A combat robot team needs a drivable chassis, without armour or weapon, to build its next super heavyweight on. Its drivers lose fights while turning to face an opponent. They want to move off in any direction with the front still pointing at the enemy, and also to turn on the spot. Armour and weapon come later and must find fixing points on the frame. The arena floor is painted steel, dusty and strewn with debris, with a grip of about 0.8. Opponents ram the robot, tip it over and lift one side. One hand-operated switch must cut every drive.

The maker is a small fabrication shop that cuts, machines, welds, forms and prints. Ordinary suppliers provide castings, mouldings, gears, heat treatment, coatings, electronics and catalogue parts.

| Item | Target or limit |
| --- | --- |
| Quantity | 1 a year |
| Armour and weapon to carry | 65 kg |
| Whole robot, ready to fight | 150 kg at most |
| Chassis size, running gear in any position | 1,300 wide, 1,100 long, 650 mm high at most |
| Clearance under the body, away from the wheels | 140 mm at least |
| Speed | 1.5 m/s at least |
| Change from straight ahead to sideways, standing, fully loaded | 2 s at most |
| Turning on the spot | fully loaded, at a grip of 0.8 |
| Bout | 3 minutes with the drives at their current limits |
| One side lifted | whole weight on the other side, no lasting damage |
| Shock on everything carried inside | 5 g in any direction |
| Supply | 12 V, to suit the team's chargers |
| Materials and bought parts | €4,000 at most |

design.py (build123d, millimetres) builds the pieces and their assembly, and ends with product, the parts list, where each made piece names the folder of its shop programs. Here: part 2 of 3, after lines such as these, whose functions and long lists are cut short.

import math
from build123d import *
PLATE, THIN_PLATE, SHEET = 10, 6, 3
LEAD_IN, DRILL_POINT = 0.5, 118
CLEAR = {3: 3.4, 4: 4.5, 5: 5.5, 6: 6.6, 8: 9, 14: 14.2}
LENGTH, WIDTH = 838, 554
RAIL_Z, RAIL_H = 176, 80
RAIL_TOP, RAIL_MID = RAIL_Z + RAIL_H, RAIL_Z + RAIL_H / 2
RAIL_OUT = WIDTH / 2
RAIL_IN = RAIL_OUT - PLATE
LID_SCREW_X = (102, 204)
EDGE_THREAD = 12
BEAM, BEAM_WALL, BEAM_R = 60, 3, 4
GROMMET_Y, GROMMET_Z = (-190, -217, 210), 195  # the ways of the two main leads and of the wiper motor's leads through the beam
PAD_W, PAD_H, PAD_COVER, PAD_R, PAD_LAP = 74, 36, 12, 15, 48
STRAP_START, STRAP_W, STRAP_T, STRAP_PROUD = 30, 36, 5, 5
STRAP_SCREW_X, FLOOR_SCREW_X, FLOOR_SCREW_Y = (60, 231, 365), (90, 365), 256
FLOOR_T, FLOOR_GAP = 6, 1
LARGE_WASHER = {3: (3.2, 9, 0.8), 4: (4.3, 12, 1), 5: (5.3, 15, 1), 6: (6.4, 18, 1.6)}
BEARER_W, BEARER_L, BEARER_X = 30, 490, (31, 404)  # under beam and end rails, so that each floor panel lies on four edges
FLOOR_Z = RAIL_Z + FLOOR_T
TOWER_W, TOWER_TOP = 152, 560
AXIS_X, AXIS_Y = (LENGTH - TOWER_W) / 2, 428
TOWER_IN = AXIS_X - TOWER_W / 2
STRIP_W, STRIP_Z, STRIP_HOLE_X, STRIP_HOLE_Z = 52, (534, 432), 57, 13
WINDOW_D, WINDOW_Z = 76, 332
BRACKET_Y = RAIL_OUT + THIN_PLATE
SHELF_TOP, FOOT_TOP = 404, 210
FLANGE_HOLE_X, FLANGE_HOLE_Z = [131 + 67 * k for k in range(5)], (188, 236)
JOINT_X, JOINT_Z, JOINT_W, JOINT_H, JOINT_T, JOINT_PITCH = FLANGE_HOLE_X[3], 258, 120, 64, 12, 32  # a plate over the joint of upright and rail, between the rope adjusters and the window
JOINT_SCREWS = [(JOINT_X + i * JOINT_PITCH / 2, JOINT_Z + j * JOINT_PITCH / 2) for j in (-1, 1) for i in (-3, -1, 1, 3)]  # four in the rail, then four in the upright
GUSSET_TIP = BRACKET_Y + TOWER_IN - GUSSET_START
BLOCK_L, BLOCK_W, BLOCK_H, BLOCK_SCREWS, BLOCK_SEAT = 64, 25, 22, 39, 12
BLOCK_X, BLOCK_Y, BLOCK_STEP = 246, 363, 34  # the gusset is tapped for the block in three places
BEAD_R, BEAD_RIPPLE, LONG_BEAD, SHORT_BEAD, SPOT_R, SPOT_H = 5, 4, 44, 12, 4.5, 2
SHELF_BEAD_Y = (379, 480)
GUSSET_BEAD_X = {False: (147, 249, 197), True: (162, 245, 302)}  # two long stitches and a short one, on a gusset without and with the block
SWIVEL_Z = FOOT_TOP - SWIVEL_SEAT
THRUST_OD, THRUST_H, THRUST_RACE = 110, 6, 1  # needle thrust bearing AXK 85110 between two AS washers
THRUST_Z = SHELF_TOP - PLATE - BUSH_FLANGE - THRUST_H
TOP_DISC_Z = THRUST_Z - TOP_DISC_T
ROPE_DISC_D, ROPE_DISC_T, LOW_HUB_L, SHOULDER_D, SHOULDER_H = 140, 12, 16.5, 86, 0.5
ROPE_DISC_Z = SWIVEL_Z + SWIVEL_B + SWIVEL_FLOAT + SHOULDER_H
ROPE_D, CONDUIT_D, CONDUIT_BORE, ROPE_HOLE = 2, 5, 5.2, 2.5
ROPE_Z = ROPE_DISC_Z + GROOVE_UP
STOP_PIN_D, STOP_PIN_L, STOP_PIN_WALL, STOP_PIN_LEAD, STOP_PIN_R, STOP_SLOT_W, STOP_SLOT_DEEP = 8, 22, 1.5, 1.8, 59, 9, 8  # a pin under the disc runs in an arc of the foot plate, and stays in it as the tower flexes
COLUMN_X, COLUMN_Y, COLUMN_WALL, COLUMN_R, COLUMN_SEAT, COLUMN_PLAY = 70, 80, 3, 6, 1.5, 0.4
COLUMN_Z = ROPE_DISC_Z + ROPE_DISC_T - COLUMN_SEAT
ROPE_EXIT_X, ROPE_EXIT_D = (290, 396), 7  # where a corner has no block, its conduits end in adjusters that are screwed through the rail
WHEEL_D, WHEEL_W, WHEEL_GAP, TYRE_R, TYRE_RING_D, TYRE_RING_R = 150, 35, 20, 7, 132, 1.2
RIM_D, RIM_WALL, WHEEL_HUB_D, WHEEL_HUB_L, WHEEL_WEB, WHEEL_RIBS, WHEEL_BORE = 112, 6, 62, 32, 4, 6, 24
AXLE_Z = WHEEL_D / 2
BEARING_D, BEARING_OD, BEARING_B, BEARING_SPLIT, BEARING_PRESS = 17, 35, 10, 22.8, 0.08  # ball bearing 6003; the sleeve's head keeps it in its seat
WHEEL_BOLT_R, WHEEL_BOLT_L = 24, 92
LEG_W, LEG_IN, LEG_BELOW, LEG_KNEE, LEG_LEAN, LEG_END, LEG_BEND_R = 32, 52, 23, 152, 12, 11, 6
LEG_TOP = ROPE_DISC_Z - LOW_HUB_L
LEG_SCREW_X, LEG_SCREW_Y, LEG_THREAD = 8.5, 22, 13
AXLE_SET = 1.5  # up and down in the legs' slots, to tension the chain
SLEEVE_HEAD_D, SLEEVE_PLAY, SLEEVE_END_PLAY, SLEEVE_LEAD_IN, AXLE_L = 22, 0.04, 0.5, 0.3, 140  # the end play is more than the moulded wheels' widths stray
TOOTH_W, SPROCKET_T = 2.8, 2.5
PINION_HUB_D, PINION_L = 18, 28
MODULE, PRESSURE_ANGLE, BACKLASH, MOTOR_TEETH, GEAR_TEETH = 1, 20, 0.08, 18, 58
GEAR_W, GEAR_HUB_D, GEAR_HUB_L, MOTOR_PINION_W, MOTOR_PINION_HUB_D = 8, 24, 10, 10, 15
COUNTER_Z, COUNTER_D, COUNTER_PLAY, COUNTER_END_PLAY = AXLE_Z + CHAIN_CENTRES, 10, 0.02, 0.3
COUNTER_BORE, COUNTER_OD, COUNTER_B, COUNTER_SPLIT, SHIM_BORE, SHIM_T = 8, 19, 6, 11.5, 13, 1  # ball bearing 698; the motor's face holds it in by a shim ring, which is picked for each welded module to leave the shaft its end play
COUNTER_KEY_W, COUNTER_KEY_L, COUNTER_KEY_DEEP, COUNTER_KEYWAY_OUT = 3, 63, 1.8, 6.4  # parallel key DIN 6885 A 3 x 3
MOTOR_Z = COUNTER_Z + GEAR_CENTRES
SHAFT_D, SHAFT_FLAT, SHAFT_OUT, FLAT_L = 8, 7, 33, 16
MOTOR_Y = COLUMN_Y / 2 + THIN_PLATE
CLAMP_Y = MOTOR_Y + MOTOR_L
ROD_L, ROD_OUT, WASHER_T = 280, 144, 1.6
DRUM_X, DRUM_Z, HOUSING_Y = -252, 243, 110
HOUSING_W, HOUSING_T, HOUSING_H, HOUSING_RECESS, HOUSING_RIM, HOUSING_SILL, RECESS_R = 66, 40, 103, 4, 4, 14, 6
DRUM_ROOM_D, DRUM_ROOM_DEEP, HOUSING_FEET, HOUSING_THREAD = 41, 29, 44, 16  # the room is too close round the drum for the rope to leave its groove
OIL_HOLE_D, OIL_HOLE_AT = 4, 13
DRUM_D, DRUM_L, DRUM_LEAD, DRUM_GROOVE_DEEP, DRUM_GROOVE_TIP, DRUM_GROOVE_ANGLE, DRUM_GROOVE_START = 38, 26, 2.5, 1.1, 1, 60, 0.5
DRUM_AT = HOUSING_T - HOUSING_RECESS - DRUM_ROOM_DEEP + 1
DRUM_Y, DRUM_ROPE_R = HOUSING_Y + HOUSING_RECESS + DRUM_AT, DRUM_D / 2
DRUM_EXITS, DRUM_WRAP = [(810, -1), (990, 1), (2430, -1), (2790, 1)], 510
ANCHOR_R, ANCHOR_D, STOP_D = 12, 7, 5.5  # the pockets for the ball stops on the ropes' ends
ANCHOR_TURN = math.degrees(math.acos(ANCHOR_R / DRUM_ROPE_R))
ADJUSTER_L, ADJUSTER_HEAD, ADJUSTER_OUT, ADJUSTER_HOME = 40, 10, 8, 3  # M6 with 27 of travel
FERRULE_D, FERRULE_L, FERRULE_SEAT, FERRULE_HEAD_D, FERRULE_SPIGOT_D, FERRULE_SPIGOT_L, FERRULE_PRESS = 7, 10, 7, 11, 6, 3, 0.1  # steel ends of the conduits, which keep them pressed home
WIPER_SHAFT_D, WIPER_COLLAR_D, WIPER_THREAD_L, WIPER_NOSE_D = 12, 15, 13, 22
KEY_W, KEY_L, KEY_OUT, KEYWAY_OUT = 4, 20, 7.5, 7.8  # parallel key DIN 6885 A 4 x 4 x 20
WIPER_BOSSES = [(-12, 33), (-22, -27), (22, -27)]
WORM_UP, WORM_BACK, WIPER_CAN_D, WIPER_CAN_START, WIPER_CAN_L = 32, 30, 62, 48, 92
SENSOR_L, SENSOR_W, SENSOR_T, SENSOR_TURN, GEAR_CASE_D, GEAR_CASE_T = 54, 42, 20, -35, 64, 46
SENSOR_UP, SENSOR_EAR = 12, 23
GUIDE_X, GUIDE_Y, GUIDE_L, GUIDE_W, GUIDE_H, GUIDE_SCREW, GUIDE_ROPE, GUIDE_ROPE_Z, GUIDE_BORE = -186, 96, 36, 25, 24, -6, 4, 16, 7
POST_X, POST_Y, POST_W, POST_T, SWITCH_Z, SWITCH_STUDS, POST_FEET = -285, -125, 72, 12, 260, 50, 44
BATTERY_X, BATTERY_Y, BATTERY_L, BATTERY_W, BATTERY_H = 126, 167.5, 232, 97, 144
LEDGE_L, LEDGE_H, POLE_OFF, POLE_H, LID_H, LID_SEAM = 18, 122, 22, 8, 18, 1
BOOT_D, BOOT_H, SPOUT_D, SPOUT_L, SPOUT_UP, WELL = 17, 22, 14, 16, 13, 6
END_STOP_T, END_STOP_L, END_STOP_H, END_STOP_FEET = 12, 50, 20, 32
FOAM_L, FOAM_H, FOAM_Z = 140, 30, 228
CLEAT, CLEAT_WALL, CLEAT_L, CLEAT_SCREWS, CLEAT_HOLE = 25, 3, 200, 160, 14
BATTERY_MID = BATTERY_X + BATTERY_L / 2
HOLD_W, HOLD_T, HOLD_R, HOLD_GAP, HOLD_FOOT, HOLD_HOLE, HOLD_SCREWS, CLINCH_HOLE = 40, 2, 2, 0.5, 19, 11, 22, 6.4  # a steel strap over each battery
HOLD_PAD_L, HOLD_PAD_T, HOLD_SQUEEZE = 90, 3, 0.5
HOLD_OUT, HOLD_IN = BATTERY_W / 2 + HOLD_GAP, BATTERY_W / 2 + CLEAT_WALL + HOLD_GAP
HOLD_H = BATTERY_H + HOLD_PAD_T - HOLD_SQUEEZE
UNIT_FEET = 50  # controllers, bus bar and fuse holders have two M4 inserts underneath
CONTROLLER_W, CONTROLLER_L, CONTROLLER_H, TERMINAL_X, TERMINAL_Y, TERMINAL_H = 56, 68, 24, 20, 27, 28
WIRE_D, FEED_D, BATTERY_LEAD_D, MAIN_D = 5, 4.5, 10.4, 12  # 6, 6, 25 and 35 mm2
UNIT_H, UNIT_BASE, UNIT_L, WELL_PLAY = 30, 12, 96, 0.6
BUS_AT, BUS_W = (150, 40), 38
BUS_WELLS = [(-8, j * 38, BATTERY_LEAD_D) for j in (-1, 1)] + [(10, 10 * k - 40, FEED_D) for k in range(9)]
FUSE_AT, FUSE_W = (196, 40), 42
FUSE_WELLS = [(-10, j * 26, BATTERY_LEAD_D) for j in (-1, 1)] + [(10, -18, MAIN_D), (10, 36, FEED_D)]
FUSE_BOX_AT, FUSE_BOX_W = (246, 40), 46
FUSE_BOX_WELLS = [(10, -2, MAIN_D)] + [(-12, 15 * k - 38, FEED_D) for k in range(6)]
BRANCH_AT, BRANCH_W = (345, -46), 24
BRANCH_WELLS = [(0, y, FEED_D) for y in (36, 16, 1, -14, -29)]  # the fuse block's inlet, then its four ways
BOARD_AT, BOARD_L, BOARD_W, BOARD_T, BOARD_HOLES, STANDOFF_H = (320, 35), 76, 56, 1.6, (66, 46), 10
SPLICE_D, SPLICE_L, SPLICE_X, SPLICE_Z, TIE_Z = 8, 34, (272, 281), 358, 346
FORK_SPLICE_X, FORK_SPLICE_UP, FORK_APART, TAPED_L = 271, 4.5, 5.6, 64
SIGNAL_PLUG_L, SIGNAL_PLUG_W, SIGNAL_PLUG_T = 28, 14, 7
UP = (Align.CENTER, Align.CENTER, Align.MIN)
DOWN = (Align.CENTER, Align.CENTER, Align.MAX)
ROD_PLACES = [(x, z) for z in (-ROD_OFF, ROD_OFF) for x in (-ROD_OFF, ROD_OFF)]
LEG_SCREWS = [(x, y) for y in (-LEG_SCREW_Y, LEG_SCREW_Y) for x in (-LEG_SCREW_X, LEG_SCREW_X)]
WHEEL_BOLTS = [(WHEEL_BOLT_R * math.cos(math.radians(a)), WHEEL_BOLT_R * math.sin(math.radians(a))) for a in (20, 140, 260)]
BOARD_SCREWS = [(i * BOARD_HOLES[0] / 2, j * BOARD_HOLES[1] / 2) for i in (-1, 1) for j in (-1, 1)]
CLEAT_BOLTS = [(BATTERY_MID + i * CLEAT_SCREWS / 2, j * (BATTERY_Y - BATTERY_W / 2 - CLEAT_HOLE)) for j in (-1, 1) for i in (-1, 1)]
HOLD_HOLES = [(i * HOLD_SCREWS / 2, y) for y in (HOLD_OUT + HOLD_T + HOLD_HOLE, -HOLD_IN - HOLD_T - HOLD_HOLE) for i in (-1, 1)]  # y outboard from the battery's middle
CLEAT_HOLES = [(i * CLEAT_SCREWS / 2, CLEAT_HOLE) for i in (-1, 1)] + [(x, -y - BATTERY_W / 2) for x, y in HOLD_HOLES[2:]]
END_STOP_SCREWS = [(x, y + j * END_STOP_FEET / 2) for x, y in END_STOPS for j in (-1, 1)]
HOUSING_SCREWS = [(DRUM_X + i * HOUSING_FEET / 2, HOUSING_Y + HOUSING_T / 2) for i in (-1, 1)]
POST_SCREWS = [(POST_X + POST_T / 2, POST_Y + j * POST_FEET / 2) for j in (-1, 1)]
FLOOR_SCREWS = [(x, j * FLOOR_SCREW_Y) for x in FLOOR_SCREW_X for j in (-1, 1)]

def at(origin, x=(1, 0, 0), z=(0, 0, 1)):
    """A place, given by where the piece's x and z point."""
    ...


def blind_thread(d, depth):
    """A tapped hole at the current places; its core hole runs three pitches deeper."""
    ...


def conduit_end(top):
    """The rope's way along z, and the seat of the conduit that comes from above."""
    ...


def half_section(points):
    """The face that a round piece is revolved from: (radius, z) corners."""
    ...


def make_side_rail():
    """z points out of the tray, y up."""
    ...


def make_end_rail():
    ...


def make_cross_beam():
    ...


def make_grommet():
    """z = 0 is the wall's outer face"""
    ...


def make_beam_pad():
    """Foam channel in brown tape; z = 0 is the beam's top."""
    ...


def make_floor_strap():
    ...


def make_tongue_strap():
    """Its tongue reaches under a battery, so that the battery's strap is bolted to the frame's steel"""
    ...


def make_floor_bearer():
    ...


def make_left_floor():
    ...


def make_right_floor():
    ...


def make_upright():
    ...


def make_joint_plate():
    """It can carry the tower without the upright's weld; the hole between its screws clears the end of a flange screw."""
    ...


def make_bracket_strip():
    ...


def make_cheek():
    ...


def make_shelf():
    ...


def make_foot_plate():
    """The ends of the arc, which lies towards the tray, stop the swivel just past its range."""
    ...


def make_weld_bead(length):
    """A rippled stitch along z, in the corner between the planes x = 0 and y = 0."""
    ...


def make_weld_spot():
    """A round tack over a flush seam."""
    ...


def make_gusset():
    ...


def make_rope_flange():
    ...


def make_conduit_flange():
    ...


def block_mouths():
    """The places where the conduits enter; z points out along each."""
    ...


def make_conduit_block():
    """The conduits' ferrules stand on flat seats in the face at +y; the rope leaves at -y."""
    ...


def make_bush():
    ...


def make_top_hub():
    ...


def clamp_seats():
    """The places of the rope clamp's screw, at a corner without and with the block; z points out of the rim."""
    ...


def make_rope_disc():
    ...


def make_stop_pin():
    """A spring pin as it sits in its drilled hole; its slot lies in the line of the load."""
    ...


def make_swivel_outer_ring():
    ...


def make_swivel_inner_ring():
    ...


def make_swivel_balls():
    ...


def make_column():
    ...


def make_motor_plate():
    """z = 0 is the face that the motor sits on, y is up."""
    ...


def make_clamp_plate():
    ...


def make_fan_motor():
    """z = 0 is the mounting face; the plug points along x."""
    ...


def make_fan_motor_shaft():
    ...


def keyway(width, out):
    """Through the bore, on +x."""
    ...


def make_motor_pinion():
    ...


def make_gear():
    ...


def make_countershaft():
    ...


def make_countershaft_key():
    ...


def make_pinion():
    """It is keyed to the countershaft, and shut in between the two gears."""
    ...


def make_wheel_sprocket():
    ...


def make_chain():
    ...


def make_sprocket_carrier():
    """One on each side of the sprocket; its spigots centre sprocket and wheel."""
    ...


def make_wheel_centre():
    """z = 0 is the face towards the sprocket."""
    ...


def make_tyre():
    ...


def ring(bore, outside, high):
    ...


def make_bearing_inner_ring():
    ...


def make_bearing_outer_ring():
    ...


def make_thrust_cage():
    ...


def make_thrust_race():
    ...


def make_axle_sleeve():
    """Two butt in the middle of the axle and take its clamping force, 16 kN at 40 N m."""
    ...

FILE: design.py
def make_fork_leg():
    """The origin lies on the axle at the leg's inner face; z points away from the wheels, y up."""
    t, lean = THIN_PLATE, math.radians(LEG_LEAN)
    knee, top = LEG_KNEE - AXLE_Z, LEG_TOP - AXLE_Z
    with BuildPart() as leg:
        with BuildSketch(Plane.YZ) as side:
            outer_knee, inner_top = knee + t * math.tan(lean / 2), top - t
            inner = [(-LEG_BELOW, 0), (knee, 0), (inner_top, (knee - inner_top) * math.tan(lean)), (inner_top, LEG_END - LEG_IN)]
            outer = [(top, LEG_END - LEG_IN), (top, t + (outer_knee - top) * math.tan(lean)), (outer_knee, t), (-LEG_BELOW, t)]
            Polygon(*inner, *outer, align=None)
            for corners, radius in ((inner[1:3], LEG_BEND_R), (outer[1:3], LEG_BEND_R + t)):
                fillet([side.vertices().sort_by_distance((*p, 0))[0] for p in corners], radius)
        extrude(amount=LEG_W / 2, both=True)
        with BuildSketch():
            SlotCenterToCenter(2 * AXLE_SET, CLEAR[14], rotation=90)
        extrude(amount=t, mode=Mode.SUBTRACT)
        with Locations(*[at((i * LEG_SCREW_X, top, LEG_SCREW_Y - LEG_IN), z=(0, 1, 0)) for i in (-1, 1)]):
            Hole(CLEAR[6] / 2, t)
    return leg.part


# ---- Steering drive. z runs along the wiper motor's shaft, y up, and the motor lies towards +x
def groove_at(angle):
    """The height of the drum's groove, so many degrees along it."""
    return DRUM_GROOVE_START + DRUM_LEAD * angle / 360


def rope_mouths():
    """The places on the housing's sides where the ropes leave, each on its tangent of the drum; z points out."""
    mouths = []
    for angle, wound in DRUM_EXITS:
        up = -round(math.sin(math.radians(angle)))
        side = wound * up
        mouths.append(at((side * HOUSING_W / 2, up * DRUM_ROPE_R, DRUM_AT + groove_at(angle)), (0, 1, 0), (side, 0, 0)))
    return mouths


def make_drum_housing():
    """z = 0 is the face that the motor sits on."""
    back, sole = HOUSING_T - HOUSING_RECESS, FLOOR_Z - DRUM_Z
    with BuildPart() as housing:
        with Locations((0, sole, -HOUSING_RECESS)):
            Box(HOUSING_W, HOUSING_H, HOUSING_T, align=(Align.CENTER, Align.MIN, Align.MIN))
        with BuildSketch():
            with Locations((HOUSING_RIM - HOUSING_W / 2, sole + HOUSING_SILL)):
                RectangleRounded(2 * HOUSING_W, 2 * HOUSING_H, RECESS_R, align=(Align.MIN, Align.MIN))
        extrude(amount=-HOUSING_RECESS, mode=Mode.SUBTRACT)
        with Locations((0, 0, back)):
            Hole(DRUM_ROOM_D / 2, DRUM_ROOM_DEEP)
        Hole(WIPER_NOSE_D / 2)
        with Locations(*WIPER_BOSSES):
            Hole(CLEAR[6] / 2)
        with Locations(at((0, sole + HOUSING_H, OIL_HOLE_AT), z=(0, 1, 0))):
            Hole(OIL_HOLE_D / 2, sole + HOUSING_H)
        with Locations(*rope_mouths()):
            Hole(FERRULE_SPIGOT_D / 2, HOUSING_W / 2)
            with Locations((0, 0, -HOUSING_W / 2)):
                Cone(0, FERRULE_SPIGOT_D / 2, FERRULE_SPIGOT_D / 2 / math.tan(math.radians(DRILL_POINT / 2)), align=DOWN, mode=Mode.SUBTRACT)
        with Locations(*[at((i * HOUSING_FEET / 2, sole, HOUSING_T / 2 - HOUSING_RECESS), z=(0, -1, 0)) for i in (-1, 1)]):
            blind_thread(6, HOUSING_THREAD)
    return housing.part


def anchors():
    """For each rope's end, the middle of its pocket on the drum; z points along the hole that leads the rope into the groove."""
    return [Rot(0, 0, (angle + wound * DRUM_WRAP) % 360) * at((ANCHOR_R, 0, groove_at(angle + wound * (DRUM_WRAP - ANCHOR_TURN))), z=(0, -wound, 0)) for angle, wound in DRUM_EXITS]


def make_rope_drum():
    """The four ends of the two ropes lie in one right-hand groove, and each is paid out as its other end is wound in."""
    rim, floor, first = DRUM_D / 2 + 0.1, DRUM_D / 2 - DRUM_GROOVE_DEEP, groove_at(-360)
    tip, mouth = DRUM_GROOVE_TIP / 2, DRUM_GROOVE_TIP / 2 + (rim - floor) * math.tan(math.radians(DRUM_GROOVE_ANGLE / 2))
    turn = sweep(half_section([(floor, first - tip), (rim, first - mouth), (rim, first + mouth), (floor, first + tip)]), Helix(DRUM_LEAD, DRUM_LEAD, floor, (0, 0, first)), is_frenet=True)
    with BuildPart() as drum:
        Cylinder(DRUM_D / 2, DRUM_L, align=UP)
        for k in range(math.ceil(DRUM_L / DRUM_LEAD) + 1):
            add(Pos(0, 0, k * DRUM_LEAD) * turn, mode=Mode.SUBTRACT)
        Hole(WIPER_SHAFT_D / 2)
        keyway(KEY_W, KEYWAY_OUT)
        with Locations(*[(place.position.X, place.position.Y) for place in anchors()[:3]]):  # the fourth end shares the second's pocket
            Hole(ANCHOR_D / 2)
        with Locations(*anchors()):
            Cylinder(ROPE_HOLE / 2, DRUM_D / 2, align=UP, mode=Mode.SUBTRACT)
    return drum.part


def make_rope_stop():
    """A ball, swaged solid on the rope's end."""
    with BuildPart() as stop:
        Sphere(STOP_D / 2)
    return stop.part


def make_rope_adjuster():
    """z = 0 is the head's underside; the conduit seats in the head."""
    with BuildPart() as adjuster:
        with BuildSketch():
            RegularPolygon(10 / 2, 6, major_radius=False)
        extrude(amount=ADJUSTER_HEAD)
        Cylinder(6 / 2, ADJUSTER_L, align=DOWN)
        conduit_end(ADJUSTER_HEAD)
    return adjuster.part


def make_ferrule():
    with BuildPart() as ferrule:
        Cylinder((FERRULE_D + FERRULE_PRESS) / 2, FERRULE_L, align=UP)
        conduit_end(FERRULE_L)
    return ferrule.part


def make_stepped_ferrule():
    """z = 0 is the shoulder that bears on the housing."""
    with BuildPart() as ferrule:
        Cylinder(FERRULE_HEAD_D / 2, FERRULE_L, align=UP)
        Cylinder((FERRULE_SPIGOT_D + FERRULE_PRESS) / 2, FERRULE_SPIGOT_L, align=DOWN)
        conduit_end(FERRULE_L)
    return ferrule.part


def worm_axis(x):
    return at((x, WORM_UP, -WORM_BACK), (0, 1, 0), (1, 0, 0))


def make_wiper_gear_case():
    with BuildPart() as case:
        with Locations((0, 0, -6)):
            Cylinder(GEAR_CASE_D / 2, GEAR_CASE_T - 6, align=DOWN)
        fillet(case.edges().filter_by(GeomType.CIRCLE), 4)
        Cylinder(WIPER_NOSE_D / 2 - 0.1, 14)
        with Locations(*WIPER_BOSSES):
            Cylinder(6, 22, align=DOWN)
        with Locations(worm_axis(-28)):
            Cylinder(8, 8, align=UP)
        with Locations(worm_axis(-20)):
            Cylinder(14, 46, align=UP)
        with Locations(worm_axis(24)):
            Cone(14, 27, 13, align=UP)
        with Locations(worm_axis(37)):
            Cylinder(WIPER_CAN_D / 2 + 1.5, WIPER_CAN_START - 37, align=UP)
        with Locations(worm_axis(WIPER_CAN_START) * Rot(0, 0, -40) * Pos(WIPER_CAN_D / 2 + 1, 0)):  # the ear and bolt that hold the can
            Cylinder(5, 7, align=DOWN)
            Cylinder(3.5, 11, align=DOWN)
        with BuildSketch(*[Plane(worm_axis(0) * Rot(0, 0, turn) * Rot(90, 0, 0)) for turn in (-35, 10)]):  # ribs from the worm's housing to the flange
            Polygon((12, -4), (29, 38), (12, 38), align=None)
        extrude(amount=1.5, both=True)
        with Locations(*WIPER_BOSSES):
            Hole(6 / 2, 12)
        Hole(WIPER_SHAFT_D / 2 + 0.03, 30)
    return case.part


def make_wiper_can():
    with BuildPart() as can:
        with Locations(worm_axis(WIPER_CAN_START)):
            Cylinder(WIPER_CAN_D / 2, WIPER_CAN_L, align=UP)
        fillet(can.edges().filter_by(GeomType.CIRCLE).sort_by(Axis.X)[-1], 10)
        with Locations(worm_axis(WIPER_CAN_START + WIPER_CAN_L)):
            Cylinder(9, 6, align=UP)
    return can.part


def sensor_face(back):
    return Pos(0, SENSOR_UP, -GEAR_CASE_T - back) * Rot(0, 0, SENSOR_TURN)


def make_wiper_sensor_box():
    with BuildPart() as box:
        with BuildSketch(sensor_face(0)):
            RectangleRounded(SENSOR_L, SENSOR_W, 2)
            with GridLocations(0, 2 * SENSOR_EAR, 1, 2):
                Circle(5)
        extrude(amount=-SENSOR_T)
        with Locations((9, 14, -GEAR_CASE_T - SENSOR_T)):
            Cylinder(3.5, 2, align=DOWN)
        with Locations(sensor_face(SENSOR_T)), GridLocations(0, 2 * SENSOR_EAR, 1, 2):  # the heads of its two screws
            Cone(2, 3, 2.4, align=DOWN)
            with Locations((0, 0, -2.4)):
                Box(6, 0.8, 2, mode=Mode.SUBTRACT)
    return box.part


def make_wiper_shaft():
    """A nut draws the drum against the collar; the key lies on -x."""
    seat, collar, end = WIPER_SHAFT_D / 2 - 0.01, WIPER_COLLAR_D / 2, DRUM_AT + DRUM_L - LEAD_IN
    with BuildPart() as shaft:
        revolve(half_section([(0, -29.9), (seat, -29.9), (seat, DRUM_AT - 0.9), (collar, DRUM_AT - 0.9), (collar, DRUM_AT), (seat, DRUM_AT), (seat, end),
                              (8 / 2, end), (8 / 2, end + WIPER_THREAD_L), (0, end + WIPER_THREAD_L)]), Axis.Z)
        with BuildSketch(Plane.YZ):
            with Locations((0, DRUM_AT + DRUM_L / 2)):
                SlotOverall(KEY_L, KEY_W - 0.02, rotation=90)
        extrude(amount=-KEY_OUT)
    return shaft.part


def make_guide_block():
    """The conduit from the drum runs through it unbroken, and is held down to the floor."""
    with BuildPart() as block:
        Box(GUIDE_L, GUIDE_W, GUIDE_H, align=UP)
        with Locations((GUIDE_SCREW, 0)):
            Hole(CLEAR[5] / 2)
        with Locations(at((GUIDE_ROPE, 0, GUIDE_ROPE_Z), z=(0, 1, 0))):
            Hole(GUIDE_BORE / 2)
    return block.part


# ---- Supply and controls
def post_outline():
    with BuildSketch() as outline:
        Circle(POST_W / 2)
        Rectangle(POST_W, SWITCH_Z - FLOOR_Z, align=(Align.CENTER, Align.MAX))
    return outline.sketch


def make_switch_post():
    """z = 0 is the face that the switch sits on, y is up."""
    with BuildPart() as post:
        extrude(post_outline(), -POST_T)
        Hole(CLEAR[6] / 2)
        with GridLocations(0, SWITCH_STUDS, 1, 2):
            Hole(CLEAR[5] / 2)
        with Locations(*[at((i * POST_FEET / 2, FLOOR_Z - SWITCH_Z, -POST_T / 2), z=(0, -1, 0)) for i in (-1, 1)]):
            blind_thread(5, HOUSING_THREAD)
    return post.part


def make_main_switch():
    with BuildPart() as switch:
        revolve(half_section([(0, -22), (3, -22), (3, 0), (18, 0), (19, 1), (19, 30), (33, 30), (33, 34), (28, 34), (28, 60), (26, 62), (5.1, 62), (5.1, 54.2), (7.1, 54.2), (7.1, 50), (0, 50)]), Axis.Z)
        with Locations((0, 0, 30)):
            with GridLocations(0, SWITCH_STUDS, 1, 2):
                Cylinder(5 / 2, 79, align=DOWN)
        with Locations(*[at((i * 10, -20, 48), z=(0, -1, 0)) for i in (-1, 1)]):  # booted terminals
            Cylinder(7, 12, align=UP)
    return switch.part


def make_switch_key():
    with BuildPart() as key:
        with Locations((0, 0, 50.1)):
            Cylinder(5, 16, align=UP)
            Cylinder(7, 4, align=UP)
        with BuildSketch(Plane.XY.offset(64)):
            SlotOverall(42, 11, rotation=90)
        extrude(amount=16)
    return key.part


def make_battery():
    with BuildPart() as battery:
        Box(BATTERY_L, BATTERY_W, BATTERY_H, align=(Align.MIN, Align.CENTER, Align.MIN))
        fillet(battery.edges().group_by(Axis.Z)[-1] + battery.edges().filter_by(Axis.Z), 3)
        with BuildSketch(Plane.XY.offset(BATTERY_H - LID_H)):  # the lid's seam
            with Locations((BATTERY_L / 2, 0)):
                Rectangle(BATTERY_L, BATTERY_W)
                RectangleRounded(BATTERY_L - 2 * LID_SEAM, BATTERY_W - 2 * LID_SEAM, 3 - LID_SEAM, mode=Mode.SUBTRACT)
        extrude(amount=-LID_SEAM, mode=Mode.SUBTRACT)
        with Locations((4, 0)):
            Box(LEDGE_L + 4, BATTERY_W - 8, LEDGE_H, align=(Align.MAX, Align.CENTER, Align.MIN))
        with Locations(*[(-LEDGE_L / 2, j * POLE_OFF, LEDGE_H) for j in (-1, 1)]):
            Cylinder(6 / 2, POLE_H, align=UP)
    return battery.part


def make_terminal_boot():
    """The boot round a post's lug and nut, and on a plus post round its fuse; the lead enters at +x."""
    with BuildPart() as boot:
        Cylinder(BOOT_D / 2, BOOT_H, align=UP)
        fillet(boot.edges().sort_by(Axis.Z)[-1], 1)
        with Locations(at((0, 0, SPOUT_UP), (0, 1, 0), (1, 0, 0))):
            Cylinder(SPOUT_D / 2, SPOUT_L, align=UP)
        with Locations(at((SPOUT_L, 0, SPOUT_UP), (0, 1, 0), (1, 0, 0))):
            Hole((BATTERY_LEAD_D + WELL_PLAY) / 2, WELL)
        Hole(6 / 2, POLE_H + 1)
    return boot.part


def make_battery_strap():
    """y points outboard from the battery's middle; the outer foot stands on the floor, the inner one on the cleat."""
    t, out, inboard = HOLD_T, HOLD_OUT, -HOLD_IN
    under = [(out + t + HOLD_FOOT, 0), (out, 0), (out, HOLD_H), (inboard, HOLD_H), (inboard, CLEAT_WALL), (inboard - t - HOLD_FOOT, CLEAT_WALL)]
    over = [(inboard - t - HOLD_FOOT, CLEAT_WALL + t), (inboard - t, CLEAT_WALL + t), (inboard - t, HOLD_H + t), (out + t, HOLD_H + t), (out + t, t), (out + t + HOLD_FOOT, t)]
    with BuildPart() as strap:
        with BuildSketch(Plane.YZ) as side:
            Polygon(*under, *over, align=None)
            for corners, radius in ((under[2:4] + over[1::3], HOLD_R), (over[2:4] + under[1::3], HOLD_R + t)):
                fillet([side.vertices().sort_by_distance((*p, 0))[0] for p in corners], radius)
        extrude(amount=HOLD_W / 2, both=True)
        with Locations(*HOLD_HOLES):
            Hole(CLINCH_HOLE / 2)
    return strap.part


def make_strap_pad():
    with BuildPart() as pad:
        Box(HOLD_W, HOLD_PAD_L, HOLD_PAD_T, align=DOWN)
    return pad.part


def make_battery_stop():
    with BuildPart() as stop:
        Box(END_STOP_T, END_STOP_L, END_STOP_H, align=UP)
        with Locations(*[at((0, j * END_STOP_FEET / 2, 0), z=(0, 0, -1)) for j in (-1, 1)]):
            blind_thread(5, EDGE_THREAD)
    return stop.part


def make_battery_foam():
    with BuildPart() as foam:
        Box(FOAM_L, RAIL_IN - BATTERY_Y - BATTERY_W / 2, FOAM_H, align=UP)
    return foam.part


def make_battery_cleat():
    with BuildPart() as cleat:
        with BuildSketch(Plane.YZ):
            Rectangle(CLEAT, CLEAT_WALL, align=(Align.MIN, Align.MIN))
            Rectangle(CLEAT_WALL, CLEAT, align=(Align.MIN, Align.MIN))
        extrude(amount=CLEAT_L / 2, both=True)
        with Locations(*CLEAT_HOLES):
            Hole(CLEAR[5] / 2)
    return cleat.part


def unit_feet():
    with GridLocations(0, UNIT_FEET, 1, 2):
        Hole(4 / 2, 8)


def make_controller():
    """The supply comes in at +y, the motor leaves at -y; the signal socket is at +x."""
    with BuildPart() as controller:
        with BuildSketch():
            RectangleRounded(CONTROLLER_W, CONTROLLER_L, 4)
        extrude(amount=CONTROLLER_H)
        with BuildSketch(Plane.XY.offset(CONTROLLER_H)):  # fan
            RectangleRounded(40, 40, 3)
            Circle(18.5, mode=Mode.SUBTRACT)
            Circle(9)
            Rectangle(39, 2.5, rotation=45)
            Rectangle(39, 2.5, rotation=-45)
        extrude(amount=14)
        with GridLocations(2 * TERMINAL_X, 2 * TERMINAL_Y, 2, 2):
            Cylinder(4, TERMINAL_H, align=UP)
        with Locations((CONTROLLER_W / 2 - 4, 0)):
            Box(4, 10, TERMINAL_H, align=UP)
        unit_feet()
    return controller.part


def covered_unit(width, wells):
    """A base with a snap-on cover; each lead reaches its terminal through a hole of the cover."""
    with BuildPart() as unit:
        Box(width, UNIT_L, UNIT_BASE, align=UP)
        Box(width - 2, UNIT_L - 2, UNIT_H, align=UP)
        fillet(unit.edges().group_by(Axis.Z)[-1], 2)
        for x, y, d in wells:
            with Locations((x, y, UNIT_H)):
                Hole((d + WELL_PLAY) / 2, WELL)
        unit_feet()
    return unit.part


def make_bus_bar():
    return covered_unit(BUS_W, BUS_WELLS)


def make_fuse_holder():
    return covered_unit(FUSE_W, FUSE_WELLS)


def make_fuse_box():
    return covered_unit(FUSE_BOX_W, FUSE_BOX_WELLS)


def make_fuse_block():
    return covered_unit(BRANCH_W, BRANCH_WELLS)


def make_mixer_board():
    with BuildPart() as board:
        Box(BOARD_L, BOARD_W, BOARD_T, align=UP)
        with Locations(*BOARD_SCREWS):
            Hole(3.2 / 2)
    return board.part


def make_bagged_unit():
    """A small case in a folded silver bag."""
    with BuildPart() as unit:
        with BuildSketch():
            Polygon((-44, -16), (-20, -27), (24, -26), (44, -14), (42, 20), (18, 27), (-24, 25), (-42, 18), align=None)
        with BuildSketch(Plane.XY.offset(9)):
            Polygon((-44, -12), (-26, -27), (30, -24), (44, -10), (40, 18), (22, 24), (-18, 26), (-43, 14), align=None)
        with BuildSketch(Plane.XY.offset(17)):
            Polygon((-33, -8), (-14, -17), (18, -18), (34, -6), (30, 12), (10, 18), (-20, 15), (-31, 9), align=None)
        loft(ruled=True)
    return unit.part


def make_charging_plug():
    """Two-pole housing; the leads enter at -x."""
    with BuildPart() as plug:
        with BuildSketch(Plane.YZ):
            with Locations((0, 11)):
                RectangleRounded(46, 22, 2)
        extrude(amount=40, both=True)
        with Locations(*[at((40, j * 11, 11), (0, 1, 0), (1, 0, 0)) for j in (-1, 1)]):
            Box(17, 15, 50, mode=Mode.SUBTRACT)
    return plug.part


def make_red_plug():
    """Six poles side by side; the leads enter at +y."""
    with BuildPart() as plug:
        Box(48, 28, 8, align=UP)
        with Locations(*[(8 * k - 20, -14, 4) for k in range(6)]):
            Box(5.5, 8, 5, mode=Mode.SUBTRACT)
    return plug.part


def make_signal_plug():
    """Plug and socket, latched together; a lead enters each end."""
    with BuildPart() as plug:
        Box(SIGNAL_PLUG_L, SIGNAL_PLUG_W - 3, SIGNAL_PLUG_T - 2)
        Box(SIGNAL_PLUG_L / 2, SIGNAL_PLUG_W, SIGNAL_PLUG_T, align=(Align.MIN, Align.CENTER, Align.CENTER))
    return plug.part


def make_taped_splice():
    half = TAPED_L / 2
    with BuildPart() as splice:
        revolve(half_section([(0, -half), (9, -half), (10, 6 - half), (10, -6), (9.2, 0), (10, 6), (10, half - 6), (9, half), (0, half)]), Axis.Z)
    return splice.part


def make_crimp_splice():
    r, bore, half = SPLICE_D / 2, WIRE_D / 2 + 0.1, SPLICE_L / 2
    with BuildPart() as splice:
        revolve(half_section([(bore, -half), (r, -half), (r, -7), (r - 0.7, -5), (r - 0.7, 5), (r, 7), (r, half), (bore, half)]), Axis.Z)
    return splice.part


def make_y_splice():
    """One lead enters at -z, two side by side at +z."""
    with BuildPart() as splice:
        Cylinder(SPLICE_D / 2, SPLICE_L / 2, align=DOWN)
        with BuildSketch():
            SlotCenterToCenter(FORK_APART, SPLICE_D)
        extrude(amount=SPLICE_L / 2)
        with Locations((0, 0, -SPLICE_L / 2), *[(j * FORK_APART / 2, 0, SPLICE_L / 2) for j in (-1, 1)]):
            Hole(WIRE_D / 2 + 0.1, 2 * WELL)
    return splice.part


def make_cable_tie():
    """It runs through the upright's window and round two splices; x outboard, y away from the tray."""
    edge = AXIS_X - math.sqrt((WINDOW_D / 2) ** 2 - (TIE_Z + 2 - WINDOW_Z) ** 2)
    path = [(TOWER_IN, RAIL_IN), (edge, RAIL_IN), (edge, RAIL_OUT), (SPLICE_X[1] + 3, RAIL_OUT + SPLICE_D), (TOWER_IN, RAIL_OUT + SPLICE_D)]
    with BuildPart() as tie:
        with BuildSketch():
            Polygon(*path, align=None)
            offset(amount=1.1)
            Polygon(*path, align=None, mode=Mode.SUBTRACT)
            with Locations((TOWER_IN - 3.5, RAIL_OUT)):
                Rectangle(6, 6)
        extrude(amount=1.8, both=True)
    return tie.part


def make_cable_lug():
    with BuildPart() as lug:
        with BuildSketch():
            SlotCenterToCenter(12, 17)
            with Locations((-6, 0)):
                Circle(4.2, mode=Mode.SUBTRACT)
        extrude(amount=3)
        with Locations(at((12, 0, 6), (0, 1, 0), (1, 0, 0))):
            Cylinder(6, 22, align=UP)
    return lug.part


def make_ring_terminal():
    with BuildPart() as terminal:
        Cylinder(4, 12, align=UP)
        with BuildSketch(Plane.XZ):
            with Locations((0, 15)):
                Circle(5)
                Circle(2.6, mode=Mode.SUBTRACT)
        extrude(amount=0.5, both=True)
    return terminal.part


# ---- Standard screws and nuts
HEADS = {"button": {4: (7.6, 2.2, 2.5), 5: (9.5, 2.75, 3), 6: (10.5, 3.3, 4), 8: (14, 4.4, 5)}, "pan": {3: (5.6, 2.4, 0), 4: (8, 3.1, 0), 5: (9.5, 3.7, 0), 6: (12, 3.6, 0)}, "cap": {6: (10, 6, 5), 14: (21, 14, 12)}}
NUTS = {5: (8, 4.7, 1.5), 6: (10, 5.2, 1.8), 8: (13, 6.8, 2.4), 14: (21, 12.8, 4.2)}


def make_screw(kind, d, length):
    across, high, key = HEADS[kind][d]
    with BuildPart() as screw:
        with BuildSketch(Plane.XZ):
            with BuildLine():
                rim = {"button": 0.15, "pan": 0.45, "cap": 0.9}[kind] * high
                crown = {"button": 0.22, "pan": 0.3, "cap": 0.44}[kind] * across
                Polyline((crown, high), (0, high), (0, -length), (d / 2 - 0.5, -length), (d / 2, 0.5 - length), (d / 2, 0), (across / 2, 0), (across / 2, rim))
                SagittaArc((crown, high), (across / 2, rim), 0.1 * (high - rim))
            make_face()
        revolve(axis=Axis.Z)
        with BuildSketch(Plane.XY.offset(high)):
            if key:
                RegularPolygon(key / 2, 6, major_radius=False)
            elif d == 6:
                Rectangle(across, 1.6)
            else:
                Rectangle(0.9 * d, 0.2 * d)
                Rectangle(0.2 * d, 0.9 * d)
        extrude(amount=-high / 2, mode=Mode.SUBTRACT)
    return screw.part


def make_set_screw(d, length):
    with BuildPart() as screw:
        revolve(half_section([(0, -length), (0.38 * d, -length), (d / 2, 0.12 * d - length), (d / 2, 0), (0, 0)]), Axis.Z)
        with BuildSketch():
            RegularPolygon(d / 4, 6, major_radius=False)
        extrude(amount=-0.39 * length, mode=Mode.SUBTRACT)
    return screw.part


def make_clinch_nut():
    with BuildPart() as nut:
        revolve(half_section([(5 / 2, -0.9), (CLINCH_HOLE / 2, -0.9), (CLINCH_HOLE / 2, 0), (8.7 / 2, 0), (8.7 / 2, 2), (5 / 2, 2)]), Axis.Z)
    return nut.part


def make_nut(d, locking=False, thin=False):
    flats, high, collar = NUTS[d]
    high = d / 2 if thin else high
    with BuildPart() as nut:
        with BuildSketch():
            RegularPolygon(flats / 2, 6, major_radius=False)
        extrude(amount=high)
        if locking:
            Cylinder(0.45 * flats, high + collar, align=UP)
        Hole(d / 2)
    return nut.part


def make_tie_rod():
    with BuildPart() as rod:
        Cylinder(6 / 2, ROD_L, align=DOWN)
        chamfer(rod.edges().filter_by(GeomType.CIRCLE), 0.6)
    return rod.part


def make_standoff():
    with BuildPart() as standoff:
        with BuildSketch():
            RegularPolygon(5.5 / 2, 6, major_radius=False)
        extrude(amount=STANDOFF_H)
        Hole(3 / 2)
    return standoff.part


if __name__ == "__main__":
    X, Y, Z = Vector(1, 0, 0), Vector(0, 1, 0), Vector(0, 0, 1)
    # Each corner is laid out on the near side, left (s = -1) or right, and turned half round for the far side.
    NEAR, FAR = Rot(0, 0, 0), Rot(0, 0, 180)
    CORNERS = [(NEAR, -1), (NEAR, 1), (FAR, -1), (FAR, 1)]
    CORNER_NAMES = ["near left", "near right", "far right", "far left"]
    MODULES = [(turn * Pos(s * AXIS_X, -AXIS_Y), s) for turn, s in CORNERS]
    SIDES = (-1, 1)  # of a module: outer, inner
    BLOCK_CORNER = 1
    HAS_BLOCK = [k == BLOCK_CORNER for k in range(len(CORNERS))]

    def lying(turn, s, z):
        return turn * at((0, 0, z), s * X, -s * Z)

    def standing(turn, s, x, y, z):
        return turn * at((s * x, -y, z), s * X, -s * Y)

    def across(module, j, x, y, z, x_dir=X):
        return module * at((x, j * y, z), x_dir, j * Y)

    def under(x, y, washer=None):
        """Under the floor, or under the large washer of that thread there."""
        return at((x, y, RAIL_Z - (LARGE_WASHER[washer][2] if washer else 0)), z=-Z)

    BRACKET_SCREWS = [[(i * STRIP_HOLE_X, z + j * STRIP_HOLE_Z) for i in (-1, 1) for z in STRIP_Z for j in (-1, 1)] for _ in CORNERS]
    FLANGE_SCREWS = [[(x, z) for x in FLANGE_HOLE_X for z in FLANGE_HOLE_Z] for _ in CORNERS]
    BOLT_X = Vector(WHEEL_BOLTS[0][0], 0, WHEEL_BOLTS[0][1])
    BLOCK = Pos(BLOCK_X, -BLOCK_Y, FOOT_TOP) * Rot(0, 0, 45)
    BLOCK_FERRULES = [BLOCK * mouth * Pos(0, 0, -BLOCK_SEAT) for mouth in block_mouths()]
    WIPER = at((DRUM_X, HOUSING_Y + HOUSING_RECESS, DRUM_Z), -X, Y)
    DRUM = at((DRUM_X, DRUM_Y, DRUM_Z), X, Y)
    MOUTHS, ANCHORS = [WIPER * mouth for mouth in rope_mouths()], [DRUM * place for place in anchors()]
    # Two adjusters at each corner without the block, where the rope comes and where it goes. Behind the far battery they are screwed home.
    ADJUSTER_SEATS = [turn * at((x, -RAIL_IN, ROPE_Z), X, Y) for (turn, s), block in zip(CORNERS, HAS_BLOCK) if not block for x in sorted(s * x for x in ROPE_EXIT_X)[::-1]]
    ADJUSTERS = [seat * Pos(0, 0, ADJUSTER_HOME if seat.position.X > 0 else ADJUSTER_OUT) for seat in ADJUSTER_SEATS]
    ROPE_CLAMPS = [m * Pos(0, 0, ROPE_DISC_Z) * clamp_seats()[block] for (m, _), block in zip(MODULES, HAS_BLOCK)]
    MESH = Z.rotate(Axis.Y, 180 / MOTOR_TEETH)  # a gap of each motor's pinion faces the gear's top tooth
    MOTOR_PINIONS = [across(m, j, 0, MOTOR_Y - SHAFT_OUT, MOTOR_Z, MESH) for m, _ in MODULES for j in SIDES]
    GEARS = [across(m, j, 0, PINION_L / 2, COUNTER_Z, Z) for m, _ in MODULES for j in SIDES]
    CHEEK_FACE = TOWER_W / 2 - PLATE
    GUSSET_BEADS = [[turn * at((s * x, -BRACKET_Y, FOOT_TOP), Z, X) for x in GUSSET_BEAD_X[block]] for (turn, s), block in zip(CORNERS, HAS_BLOCK)]
    BATTERY_STRAPS = [at((BATTERY_MID, j * BATTERY_Y, FLOOR_Z), j * X) for j in (-1, 1)]
    PLUS_POSTS, MINUS_POSTS = [[Pos(BATTERY_X - LEDGE_L / 2, j * (BATTERY_Y + off), FLOOR_Z + LEDGE_H) * Rot(0, 0, -j * angle) for j in (-1, 1)] for off, angle in ((-POLE_OFF, 90), (POLE_OFF, 125))]
    FLOOR_NUTS = [*CLEAT_BOLTS, (GUIDE_X + GUIDE_SCREW, GUIDE_Y)]
    SWITCH = at((POST_X, POST_Y, SWITCH_Z), -Y, -X)
    PAD_TOP = RAIL_Z + BEAM + PAD_COVER + 0.8
    RED_PLUG = Pos(17, -152, PAD_TOP + 13) * Rot(35, 0, 0) * Rot(0, 0, -16)
    TAPED_AT, CHARGER_AT = Vector(154, -130, 356), Vector(318, BATTERY_Y - BATTERY_W / 2, 278)
    SIGNAL_PLUG = at((208, 42, 310), (0.6, 0.8, 0))
    LUG = at((216, 104, 332), (0.8, 0, -0.6), -Y)
    BAG_AT = [Vector(x, j * BATTERY_Y + 8, FLOOR_Z + HOLD_H + HOLD_T) for x, j in ((232, -1), (240, 1))]

    RING_AT = [Vector(154, 200, 362), Vector(176, 200, 356)]

    rail, end_rail, strap, upright, strip, cheek = make_side_rail(), make_end_rail(), make_floor_strap(), make_upright(), make_bracket_strip(), make_cheek()
    shelf, foot_plate, gusset, rope_flange, tongue_strap, joint_plate = make_shelf(), make_foot_plate(), make_gusset(), make_rope_flange(), make_tongue_strap(), make_joint_plate()
    bush, top_hub, rope_disc, column, motor_plate, clamp_plate = make_bush(), make_top_hub(), make_rope_disc(), make_column(), make_motor_plate(), make_clamp_plate()
    motor, motor_shaft, pinion, sprocket, chain, carrier = make_fan_motor(), make_fan_motor_shaft(), make_pinion(), make_wheel_sprocket(), make_chain(), make_sprocket_carrier()
    motor_pinion, gear, countershaft, counter_key, shim = make_motor_pinion(), make_gear(), make_countershaft(), make_countershaft_key(), ring(SHIM_BORE, COUNTER_OD, SHIM_T)
    counter_inner, counter_outer = ring(COUNTER_BORE, COUNTER_SPLIT, COUNTER_B), ring(COUNTER_SPLIT + 0.2, COUNTER_OD, COUNTER_B)
    swivel_inner, swivel_outer, swivel_balls, stop_pin = make_swivel_inner_ring(), make_swivel_outer_ring(), make_swivel_balls(), make_stop_pin()
    centre, tyre, inner_ring, outer_ring, sleeve, leg = make_wheel_centre(), make_tyre(), make_bearing_inner_ring(), make_bearing_outer_ring(), make_axle_sleeve(), make_fork_leg()
    thrust_cage, thrust_race, rod, washer, standoff = make_thrust_cage(), make_thrust_race(), make_tie_rod(), ring(6.4, 12, WASHER_T), make_standoff()
    battery, end_stop, foam, cleat, controller = make_battery(), make_battery_stop(), make_battery_foam(), make_battery_cleat(), make_controller()
    battery_strap, strap_pad, clinch_nut, boot = make_battery_strap(), make_strap_pad(), make_clinch_nut(), make_terminal_boot()
    bagged, splice, y_splice, tie, ring_terminal, grommet = make_bagged_unit(), make_crimp_splice(), make_y_splice(), make_cable_tie(), make_ring_terminal(), make_grommet()
    m8_button, m6_button, m5_button, m5_short = make_screw("button", 8, 16), make_screw("button", 6, 20), make_screw("button", 5, 16), make_screw("button", 5, 10)
    m6_cap, m6_long, axle, wheel_bolt = make_screw("cap", 6, 16), make_screw("cap", 6, 45), make_screw("cap", 14, AXLE_L), make_screw("pan", 6, WHEEL_BOLT_L)
    m5_pan, m5_post, m4_pan, m3_pan, m3_short = make_screw("pan", 5, 30), make_screw("pan", 5, 20), make_screw("pan", 4, 12), make_screw("pan", 3, 10), make_screw("pan", 3, 6)
    m5_floor, m5_long, m5_set, m4_set, m5_washer = make_screw("button", 5, 12), make_screw("button", 5, 20), make_set_screw(5, 6), make_set_screw(4, 4), ring(5.3, 10, 1)
    m5_nut, m6_nut, m6_thin, m5_lock, m6_lock, m14_lock = make_nut(5), make_nut(6), make_nut(6, thin=True), make_nut(5, True), make_nut(6, True), make_nut(14, True)
    large = {d: ring(*sizes) for d, sizes in LARGE_WASHER.items()}
    bearer, rope_stop, adjuster, ferrule, stepped_ferrule = make_floor_bearer(), make_rope_stop(), make_rope_adjuster(), make_ferrule(), make_stepped_ferrule()
    long_bead, short_bead, weld_spot = make_weld_bead(LONG_BEAD), make_weld_bead(SHORT_BEAD), make_weld_spot()
    HUB_FACE = WHEEL_GAP / 2 + WHEEL_HUB_L

    assembly = Compound(children=[
        *[turn * at((0, -RAIL_OUT, RAIL_MID), X, -Y) * rail for turn in (NEAR, FAR)],  # Side rail
        *[Pos(s * (LENGTH - PLATE) / 2, 0, RAIL_Z) * end_rail for s in (-1, 1)],  # End rail
        Pos(0, 0, RAIL_Z + BEAM / 2) * make_cross_beam(),  # Cross beam-1
        *[at((i * BEAM / 2, y, GROMMET_Z), Y, i * X) * grommet for i in (-1, 1) for y in GROMMET_Y],  # Grommet
        Pos(0, 0, RAIL_Z + BEAM) * make_beam_pad(),  # Beam pad-1
        *[standing(turn, s, AXIS_X, RAIL_OUT - PLATE / 2, RAIL_TOP) * upright for turn, s in CORNERS],  # Upright
        *[standing(turn, s, JOINT_X, RAIL_IN - JOINT_T / 2, JOINT_Z) * joint_plate for turn, s in CORNERS],  # Joint plate
        *[turn * at((s * x, JOINT_T - RAIL_IN, z), X, Y) * m6_button for turn, s in CORNERS for x, z in JOINT_SCREWS],  # Joint screw
        *[Pos(s * x, 0, RAIL_Z) * bearer for x in BEARER_X for s in (-1, 1)],  # Floor bearer
        *[lying(turn, s, RAIL_Z - STRAP_T / 2) * strap for turn, s in CORNERS[::3]],  # Floor strap
        *[lying(turn, s, RAIL_Z - STRAP_T / 2) * tongue_strap for turn, s in CORNERS[1:3]],  # Tongue strap
        *[turn * at((s * x, PLATE / 2 - RAIL_OUT, RAIL_Z - STRAP_T), z=-Z) * m5_button for turn, s in CORNERS for x in STRAP_SCREW_X],  # Strap screw
        Pos(0, 0, FLOOR_Z) * make_left_floor(),  # Left floor-1
        Pos(0, 0, FLOOR_Z) * make_right_floor(),  # Right floor-1
        *[Pos(s * x, y, FLOOR_Z) * large[5] for s in (-1, 1) for x, y in FLOOR_SCREWS],  # Floor washer
        *[Pos(s * x, y, FLOOR_Z + LARGE_WASHER[5][2]) * m5_floor for s in (-1, 1) for x, y in FLOOR_SCREWS],  # Floor screw
        *[Pos(x, PLATE / 2 - RAIL_OUT, RAIL_TOP) * m5_short for x in LID_SCREW_X],  # Lid screw
        *[standing(turn, s, 0, RAIL_OUT + THIN_PLATE / 2, RAIL_Z) * rope_flange for (turn, s), block in zip(CORNERS, HAS_BLOCK) if not block],  # Rope flange
        standing(*CORNERS[BLOCK_CORNER], 0, RAIL_OUT + THIN_PLATE / 2, RAIL_Z) * make_conduit_flange(),  # Conduit flange-1
        *[lying(turn, s, FOOT_TOP - PLATE / 2) * gusset for turn, s in CORNERS],  # Gusset
        *[m * Pos(0, 0, FOOT_TOP) * foot_plate for m, _ in MODULES],  # Foot plate
        *[place * long_bead for places in GUSSET_BEADS for place in places[:2]],  # Gusset weld
        *[places[2] * short_bead for places in GUSSET_BEADS],  # Gusset tack
        *[turn * Pos(s * TOWER_IN, BEAD_R - GUSSET_TIP, FOOT_TOP) * weld_spot for turn, s in CORNERS],  # Tip tack
        *[m * Pos(0, 0, SWIVEL_Z) * swivel_outer for m, _ in MODULES],  # Swivel outer ring
        *[m * Pos(0, 0, SWIVEL_Z) * swivel_balls for m, _ in MODULES],  # Swivel balls
        *[m * Pos(0, 0, SWIVEL_Z) * swivel_inner for m, _ in MODULES],  # Swivel inner ring
        *[turn * at((s * x, -BRACKET_Y, z), X, -Y) * m8_button for (turn, s), holes in zip(CORNERS, FLANGE_SCREWS) for x, z in holes],  # Flange screw
        BLOCK * make_conduit_block(),  # Conduit block-1
        *[place * ferrule for place in BLOCK_FERRULES],  # Block ferrule
        *[BLOCK * Pos(i * BLOCK_SCREWS / 2, 0, BLOCK_H) * m5_pan for i in (-1, 1)],  # Block screw
        *[standing(turn, s, AXIS_X, RAIL_OUT + THIN_PLATE / 2, z) * strip for turn, s in CORNERS for z in STRIP_Z],  # Bracket strip
        *[turn * at((s * AXIS_X + i * (TOWER_W - PLATE) / 2, -BRACKET_Y, SHELF_TOP), -Y, -X) * cheek for turn, s in CORNERS for i in (-1, 1)],  # Cheek
        *[m * at((0, 0, SHELF_TOP - PLATE), z=-Z) * shelf for m, _ in MODULES],  # Shelf
        *[m * at((i * CHEEK_FACE, AXIS_Y - y, SHELF_TOP), Z, -i * Y) * long_bead for m, _ in MODULES for i in (-1, 1) for y in SHELF_BEAD_Y],  # Shelf weld
        *[m * at((i * CHEEK_FACE, AXIS_Y - BRACKET_Y, z), -Y, -i * Z) * short_bead for m, _ in MODULES for i in (-1, 1) for z in STRIP_Z],  # Strip tack
        *[m * at((i * (TOWER_W - PLATE) / 2, -TOWER_W / 2, SHELF_TOP), X, -Y) * weld_spot for m, _ in MODULES for i in (-1, 1)],  # Toe tack
        *[m * Pos(0, 0, SHELF_TOP - PLATE) * bush for m, _ in MODULES],  # Upper bush
        *[turn * at((s * (AXIS_X + x), -BRACKET_Y, z), X, -Y) * m8_button for (turn, s), holes in zip(CORNERS, BRACKET_SCREWS) for x, z in holes],  # Bracket screw
        *[m * Pos(0, 0, THRUST_Z) * thrust_cage for m, _ in MODULES],  # Thrust cage
        *[m * Pos(0, 0, THRUST_Z + THRUST_H - THRUST_RACE) * thrust_race for m, _ in MODULES],  # Thrust race
        *[m * Pos(0, 0, ROPE_DISC_Z) * rope_disc for m, _ in MODULES],  # Rope disc
        *[m * at((0, STOP_PIN_R, ROPE_DISC_Z + ROPE_DISC_T), z=-Z) * stop_pin for m, _ in MODULES],  # Stop pin
        *[place * m5_washer for place in ROPE_CLAMPS],  # Rope washer
        *[place * Pos(0, 0, 1) * m5_short for place in ROPE_CLAMPS],  # Rope screw
        *[m * Pos(0, 0, COLUMN_Z) * column for m, _ in MODULES],  # Column
        *[m * Pos(0, 0, TOP_DISC_Z) * top_hub for m, _ in MODULES],  # Top hub
        *[across(m, j, 0, MOTOR_Y, MOTOR_Z, -j * X) * motor_plate for m, _ in MODULES for j in SIDES],  # Motor plate
        *[across(m, 1, 0, 0, COUNTER_Z, Z) * countershaft for m, _ in MODULES],  # Countershaft
        *[across(m, 1, 0, 0, COUNTER_Z, Z) * counter_key for m, _ in MODULES],  # Countershaft key
        *[place * gear for place in GEARS],  # Gear
        *[place * at((COUNTER_D / 2 - COUNTER_KEY_DEEP + COUNTER_KEY_W + 6, 0, GEAR_HUB_L / 2), Y, X) * m5_set for place in GEARS],  # Gear screw
        *[across(m, j, 0, MOTOR_Y - SHIM_T - COUNTER_B, COUNTER_Z) * counter_outer for m, _ in MODULES for j in SIDES],  # Countershaft outer ring
        *[across(m, j, 0, MOTOR_Y - SHIM_T - COUNTER_B, COUNTER_Z) * counter_inner for m, _ in MODULES for j in SIDES],  # Countershaft inner ring
        *[across(m, j, 0, MOTOR_Y - SHIM_T, COUNTER_Z) * shim for m, _ in MODULES for j in SIDES],  # Shim ring
        *[across(m, j, 0, MOTOR_Y, MOTOR_Z, -s * X) * motor for m, s in MODULES for j in SIDES],  # Fan motor
        *[across(m, j, 0, MOTOR_Y, MOTOR_Z, MESH) * motor_shaft for m, _ in MODULES for j in SIDES],  # Motor shaft
        *[place * motor_pinion for place in MOTOR_PINIONS],  # Motor pinion
        *[place * at((SHAFT_FLAT - SHAFT_D / 2 + 4, 0, GEAR_HUB_L / 2), Y, X) * m4_set for place in MOTOR_PINIONS],  # Pinion screw
        *[across(m, j, 0, CLAMP_Y, MOTOR_Z) * clamp_plate for m, _ in MODULES for j in SIDES],  # Clamp plate
        *[across(m, -1, x, ROD_OUT, MOTOR_Z + z) * rod for m, _ in MODULES for x, z in ROD_PLACES],  # Tie rod
        *[across(m, j, x, CLAMP_Y + SHEET, MOTOR_Z + z) * washer for m, _ in MODULES for j in SIDES for x, z in ROD_PLACES],  # Rod washer
        *[across(m, j, x, CLAMP_Y + SHEET + WASHER_T, MOTOR_Z + z) * m6_lock for m, _ in MODULES for j in SIDES for x, z in ROD_PLACES],  # Rod nut
        *[across(m, j, x, -COLUMN_Y / 2, MOTOR_Z + z, Z) * m6_nut for m, _ in MODULES for j in SIDES for x, z in ROD_PLACES[:2]],  # Jam nut
        *[across(m, 1, 0, 0, COUNTER_Z, Z) * pinion for m, _ in MODULES],  # Pinion
        *[across(m, 1, 0, 0, COUNTER_Z, Z) * chain for m, _ in MODULES],  # Chain
        *[across(m, j, 0, LEG_IN, AXLE_Z, -j * X) * leg for m, _ in MODULES for j in SIDES],  # Fork leg
        *[m * at((x, y, LEG_TOP - THIN_PLATE), z=-Z) * m6_cap for m, _ in MODULES for x, y in LEG_SCREWS],  # Leg screw
        *[across(m, -1, 0, 0, AXLE_Z, -Z) * sprocket for m, _ in MODULES],  # Wheel sprocket
        *[across(m, j, 0, SPROCKET_T / 2, AXLE_Z, BOLT_X) * carrier for m, _ in MODULES for j in SIDES],  # Sprocket carrier
        *[across(m, j, 0, WHEEL_GAP / 2, AXLE_Z, BOLT_X) * centre for m, _ in MODULES for j in SIDES],  # Wheel centre
        *[across(m, j, 0, WHEEL_GAP / 2, AXLE_Z) * tyre for m, _ in MODULES for j in SIDES],  # Tyre
        *[across(m, -1, x, HUB_FACE, AXLE_Z + z, X + Z) * wheel_bolt for m, _ in MODULES for x, z in WHEEL_BOLTS],  # Wheel bolt
        *[across(m, 1, x, HUB_FACE, AXLE_Z + z) * m6_lock for m, _ in MODULES for x, z in WHEEL_BOLTS],  # Wheel nut
        *[across(m, j, 0, HUB_FACE - BEARING_B, AXLE_Z) * outer_ring for m, _ in MODULES for j in SIDES],  # Bearing outer ring
        *[across(m, j, 0, HUB_FACE - BEARING_B, AXLE_Z) * inner_ring for m, _ in MODULES for j in SIDES],  # Bearing inner ring
        *[across(m, j, 0, 0, AXLE_Z) * sleeve for m, _ in MODULES for j in SIDES],  # Axle sleeve
        *[across(m, -1, 0, LEG_IN + THIN_PLATE, AXLE_Z) * axle for m, _ in MODULES],  # Axle
        *[across(m, 1, 0, LEG_IN + THIN_PLATE, AXLE_Z) * m14_lock for m, _ in MODULES],  # Axle nut
        WIPER * make_drum_housing(),  # Drum housing-1
        *[place * stepped_ferrule for place in MOUTHS],  # Housing ferrule
        *[under(x, y) * large[6] for x, y in HOUSING_SCREWS],  # Housing washer
        *[under(x, y, 6) * m6_button for x, y in HOUSING_SCREWS],  # Housing screw
        WIPER * make_wiper_gear_case(),  # Wiper gear case-1
        WIPER * make_wiper_can(),  # Wiper can-1
        WIPER * make_wiper_sensor_box(),  # Wiper sensor box-1
        WIPER * make_wiper_shaft(),  # Wiper shaft-1
        *[WIPER * Pos(x, y, HOUSING_T - HOUSING_RECESS) * large[6] for x, y in WIPER_BOSSES],  # Wiper washer
        *[WIPER * Pos(x, y, HOUSING_T - HOUSING_RECESS + WASHER_T) * m6_long for x, y in WIPER_BOSSES],  # Wiper screw
        DRUM * make_rope_drum(),  # Rope drum-1
        DRUM * Pos(0, 0, DRUM_L) * ring(8.4, 16, WASHER_T),  # Drum washer-1
        DRUM * Pos(0, 0, DRUM_L + WASHER_T) * make_nut(8, True),  # Drum nut-1
        *[place * Pos(0, 0, (ANCHOR_D - STOP_D) / 2 - 0.02) * rope_stop for place in ANCHORS],  # Rope stop
        *[place * adjuster for place in ADJUSTERS],  # Rope adjuster
        *[place * m6_thin for place in ADJUSTER_SEATS],  # Adjuster nut
        Pos(GUIDE_X, GUIDE_Y, FLOOR_Z) * make_guide_block(),  # Guide block-1
        Pos(GUIDE_X + GUIDE_SCREW, GUIDE_Y, FLOOR_Z + GUIDE_H) * make_screw("pan", 5, 40),  # Guide screw-1
        *[under(x, y) * large[5] for x, y in FLOOR_NUTS + POST_SCREWS + END_STOP_SCREWS],  # Panel washer
        *[under(x, y, 5) * m5_lock for x, y in FLOOR_NUTS],  # Floor nut
        SWITCH * make_switch_post(),  # Switch post-1
        *[under(x, y, 5) * m5_post for x, y in POST_SCREWS],  # Post screw
        SWITCH * make_main_switch(),  # Main switch-1
        SWITCH * make_switch_key(),  # Switch key-1
        SWITCH * at((0, 0, -POST_T), z=-Z) * m6_nut,  # Switch nut-1
        *[SWITCH * at((0, j * SWITCH_STUDS / 2, -back), z=-Z) * m5_nut for j, back in ((1, 31), (-1, 23))],  # Stud nut
        *[Pos(BATTERY_X, j * BATTERY_Y, FLOOR_Z) * battery for j in (-1, 1)],  # Battery
        *[place * boot for place in PLUS_POSTS],  # Terminal fuse
        *[place * boot for place in MINUS_POSTS],  # Terminal cap
        *[place * battery_strap for place in BATTERY_STRAPS],  # Battery strap
        *[place * Pos(0, 0, HOLD_H) * strap_pad for place in BATTERY_STRAPS],  # Strap pad
        *[place * Pos(x, y, HOLD_T + CLEAT_WALL * (y < 0)) * clinch_nut for place in BATTERY_STRAPS for x, y in HOLD_HOLES],  # Strap nut
        *[place * at((x, y, -FLOOR_T - STRAP_T), z=-Z) * m5_button for place in BATTERY_STRAPS for x, y in HOLD_HOLES[:2]],  # Outer tongue screw
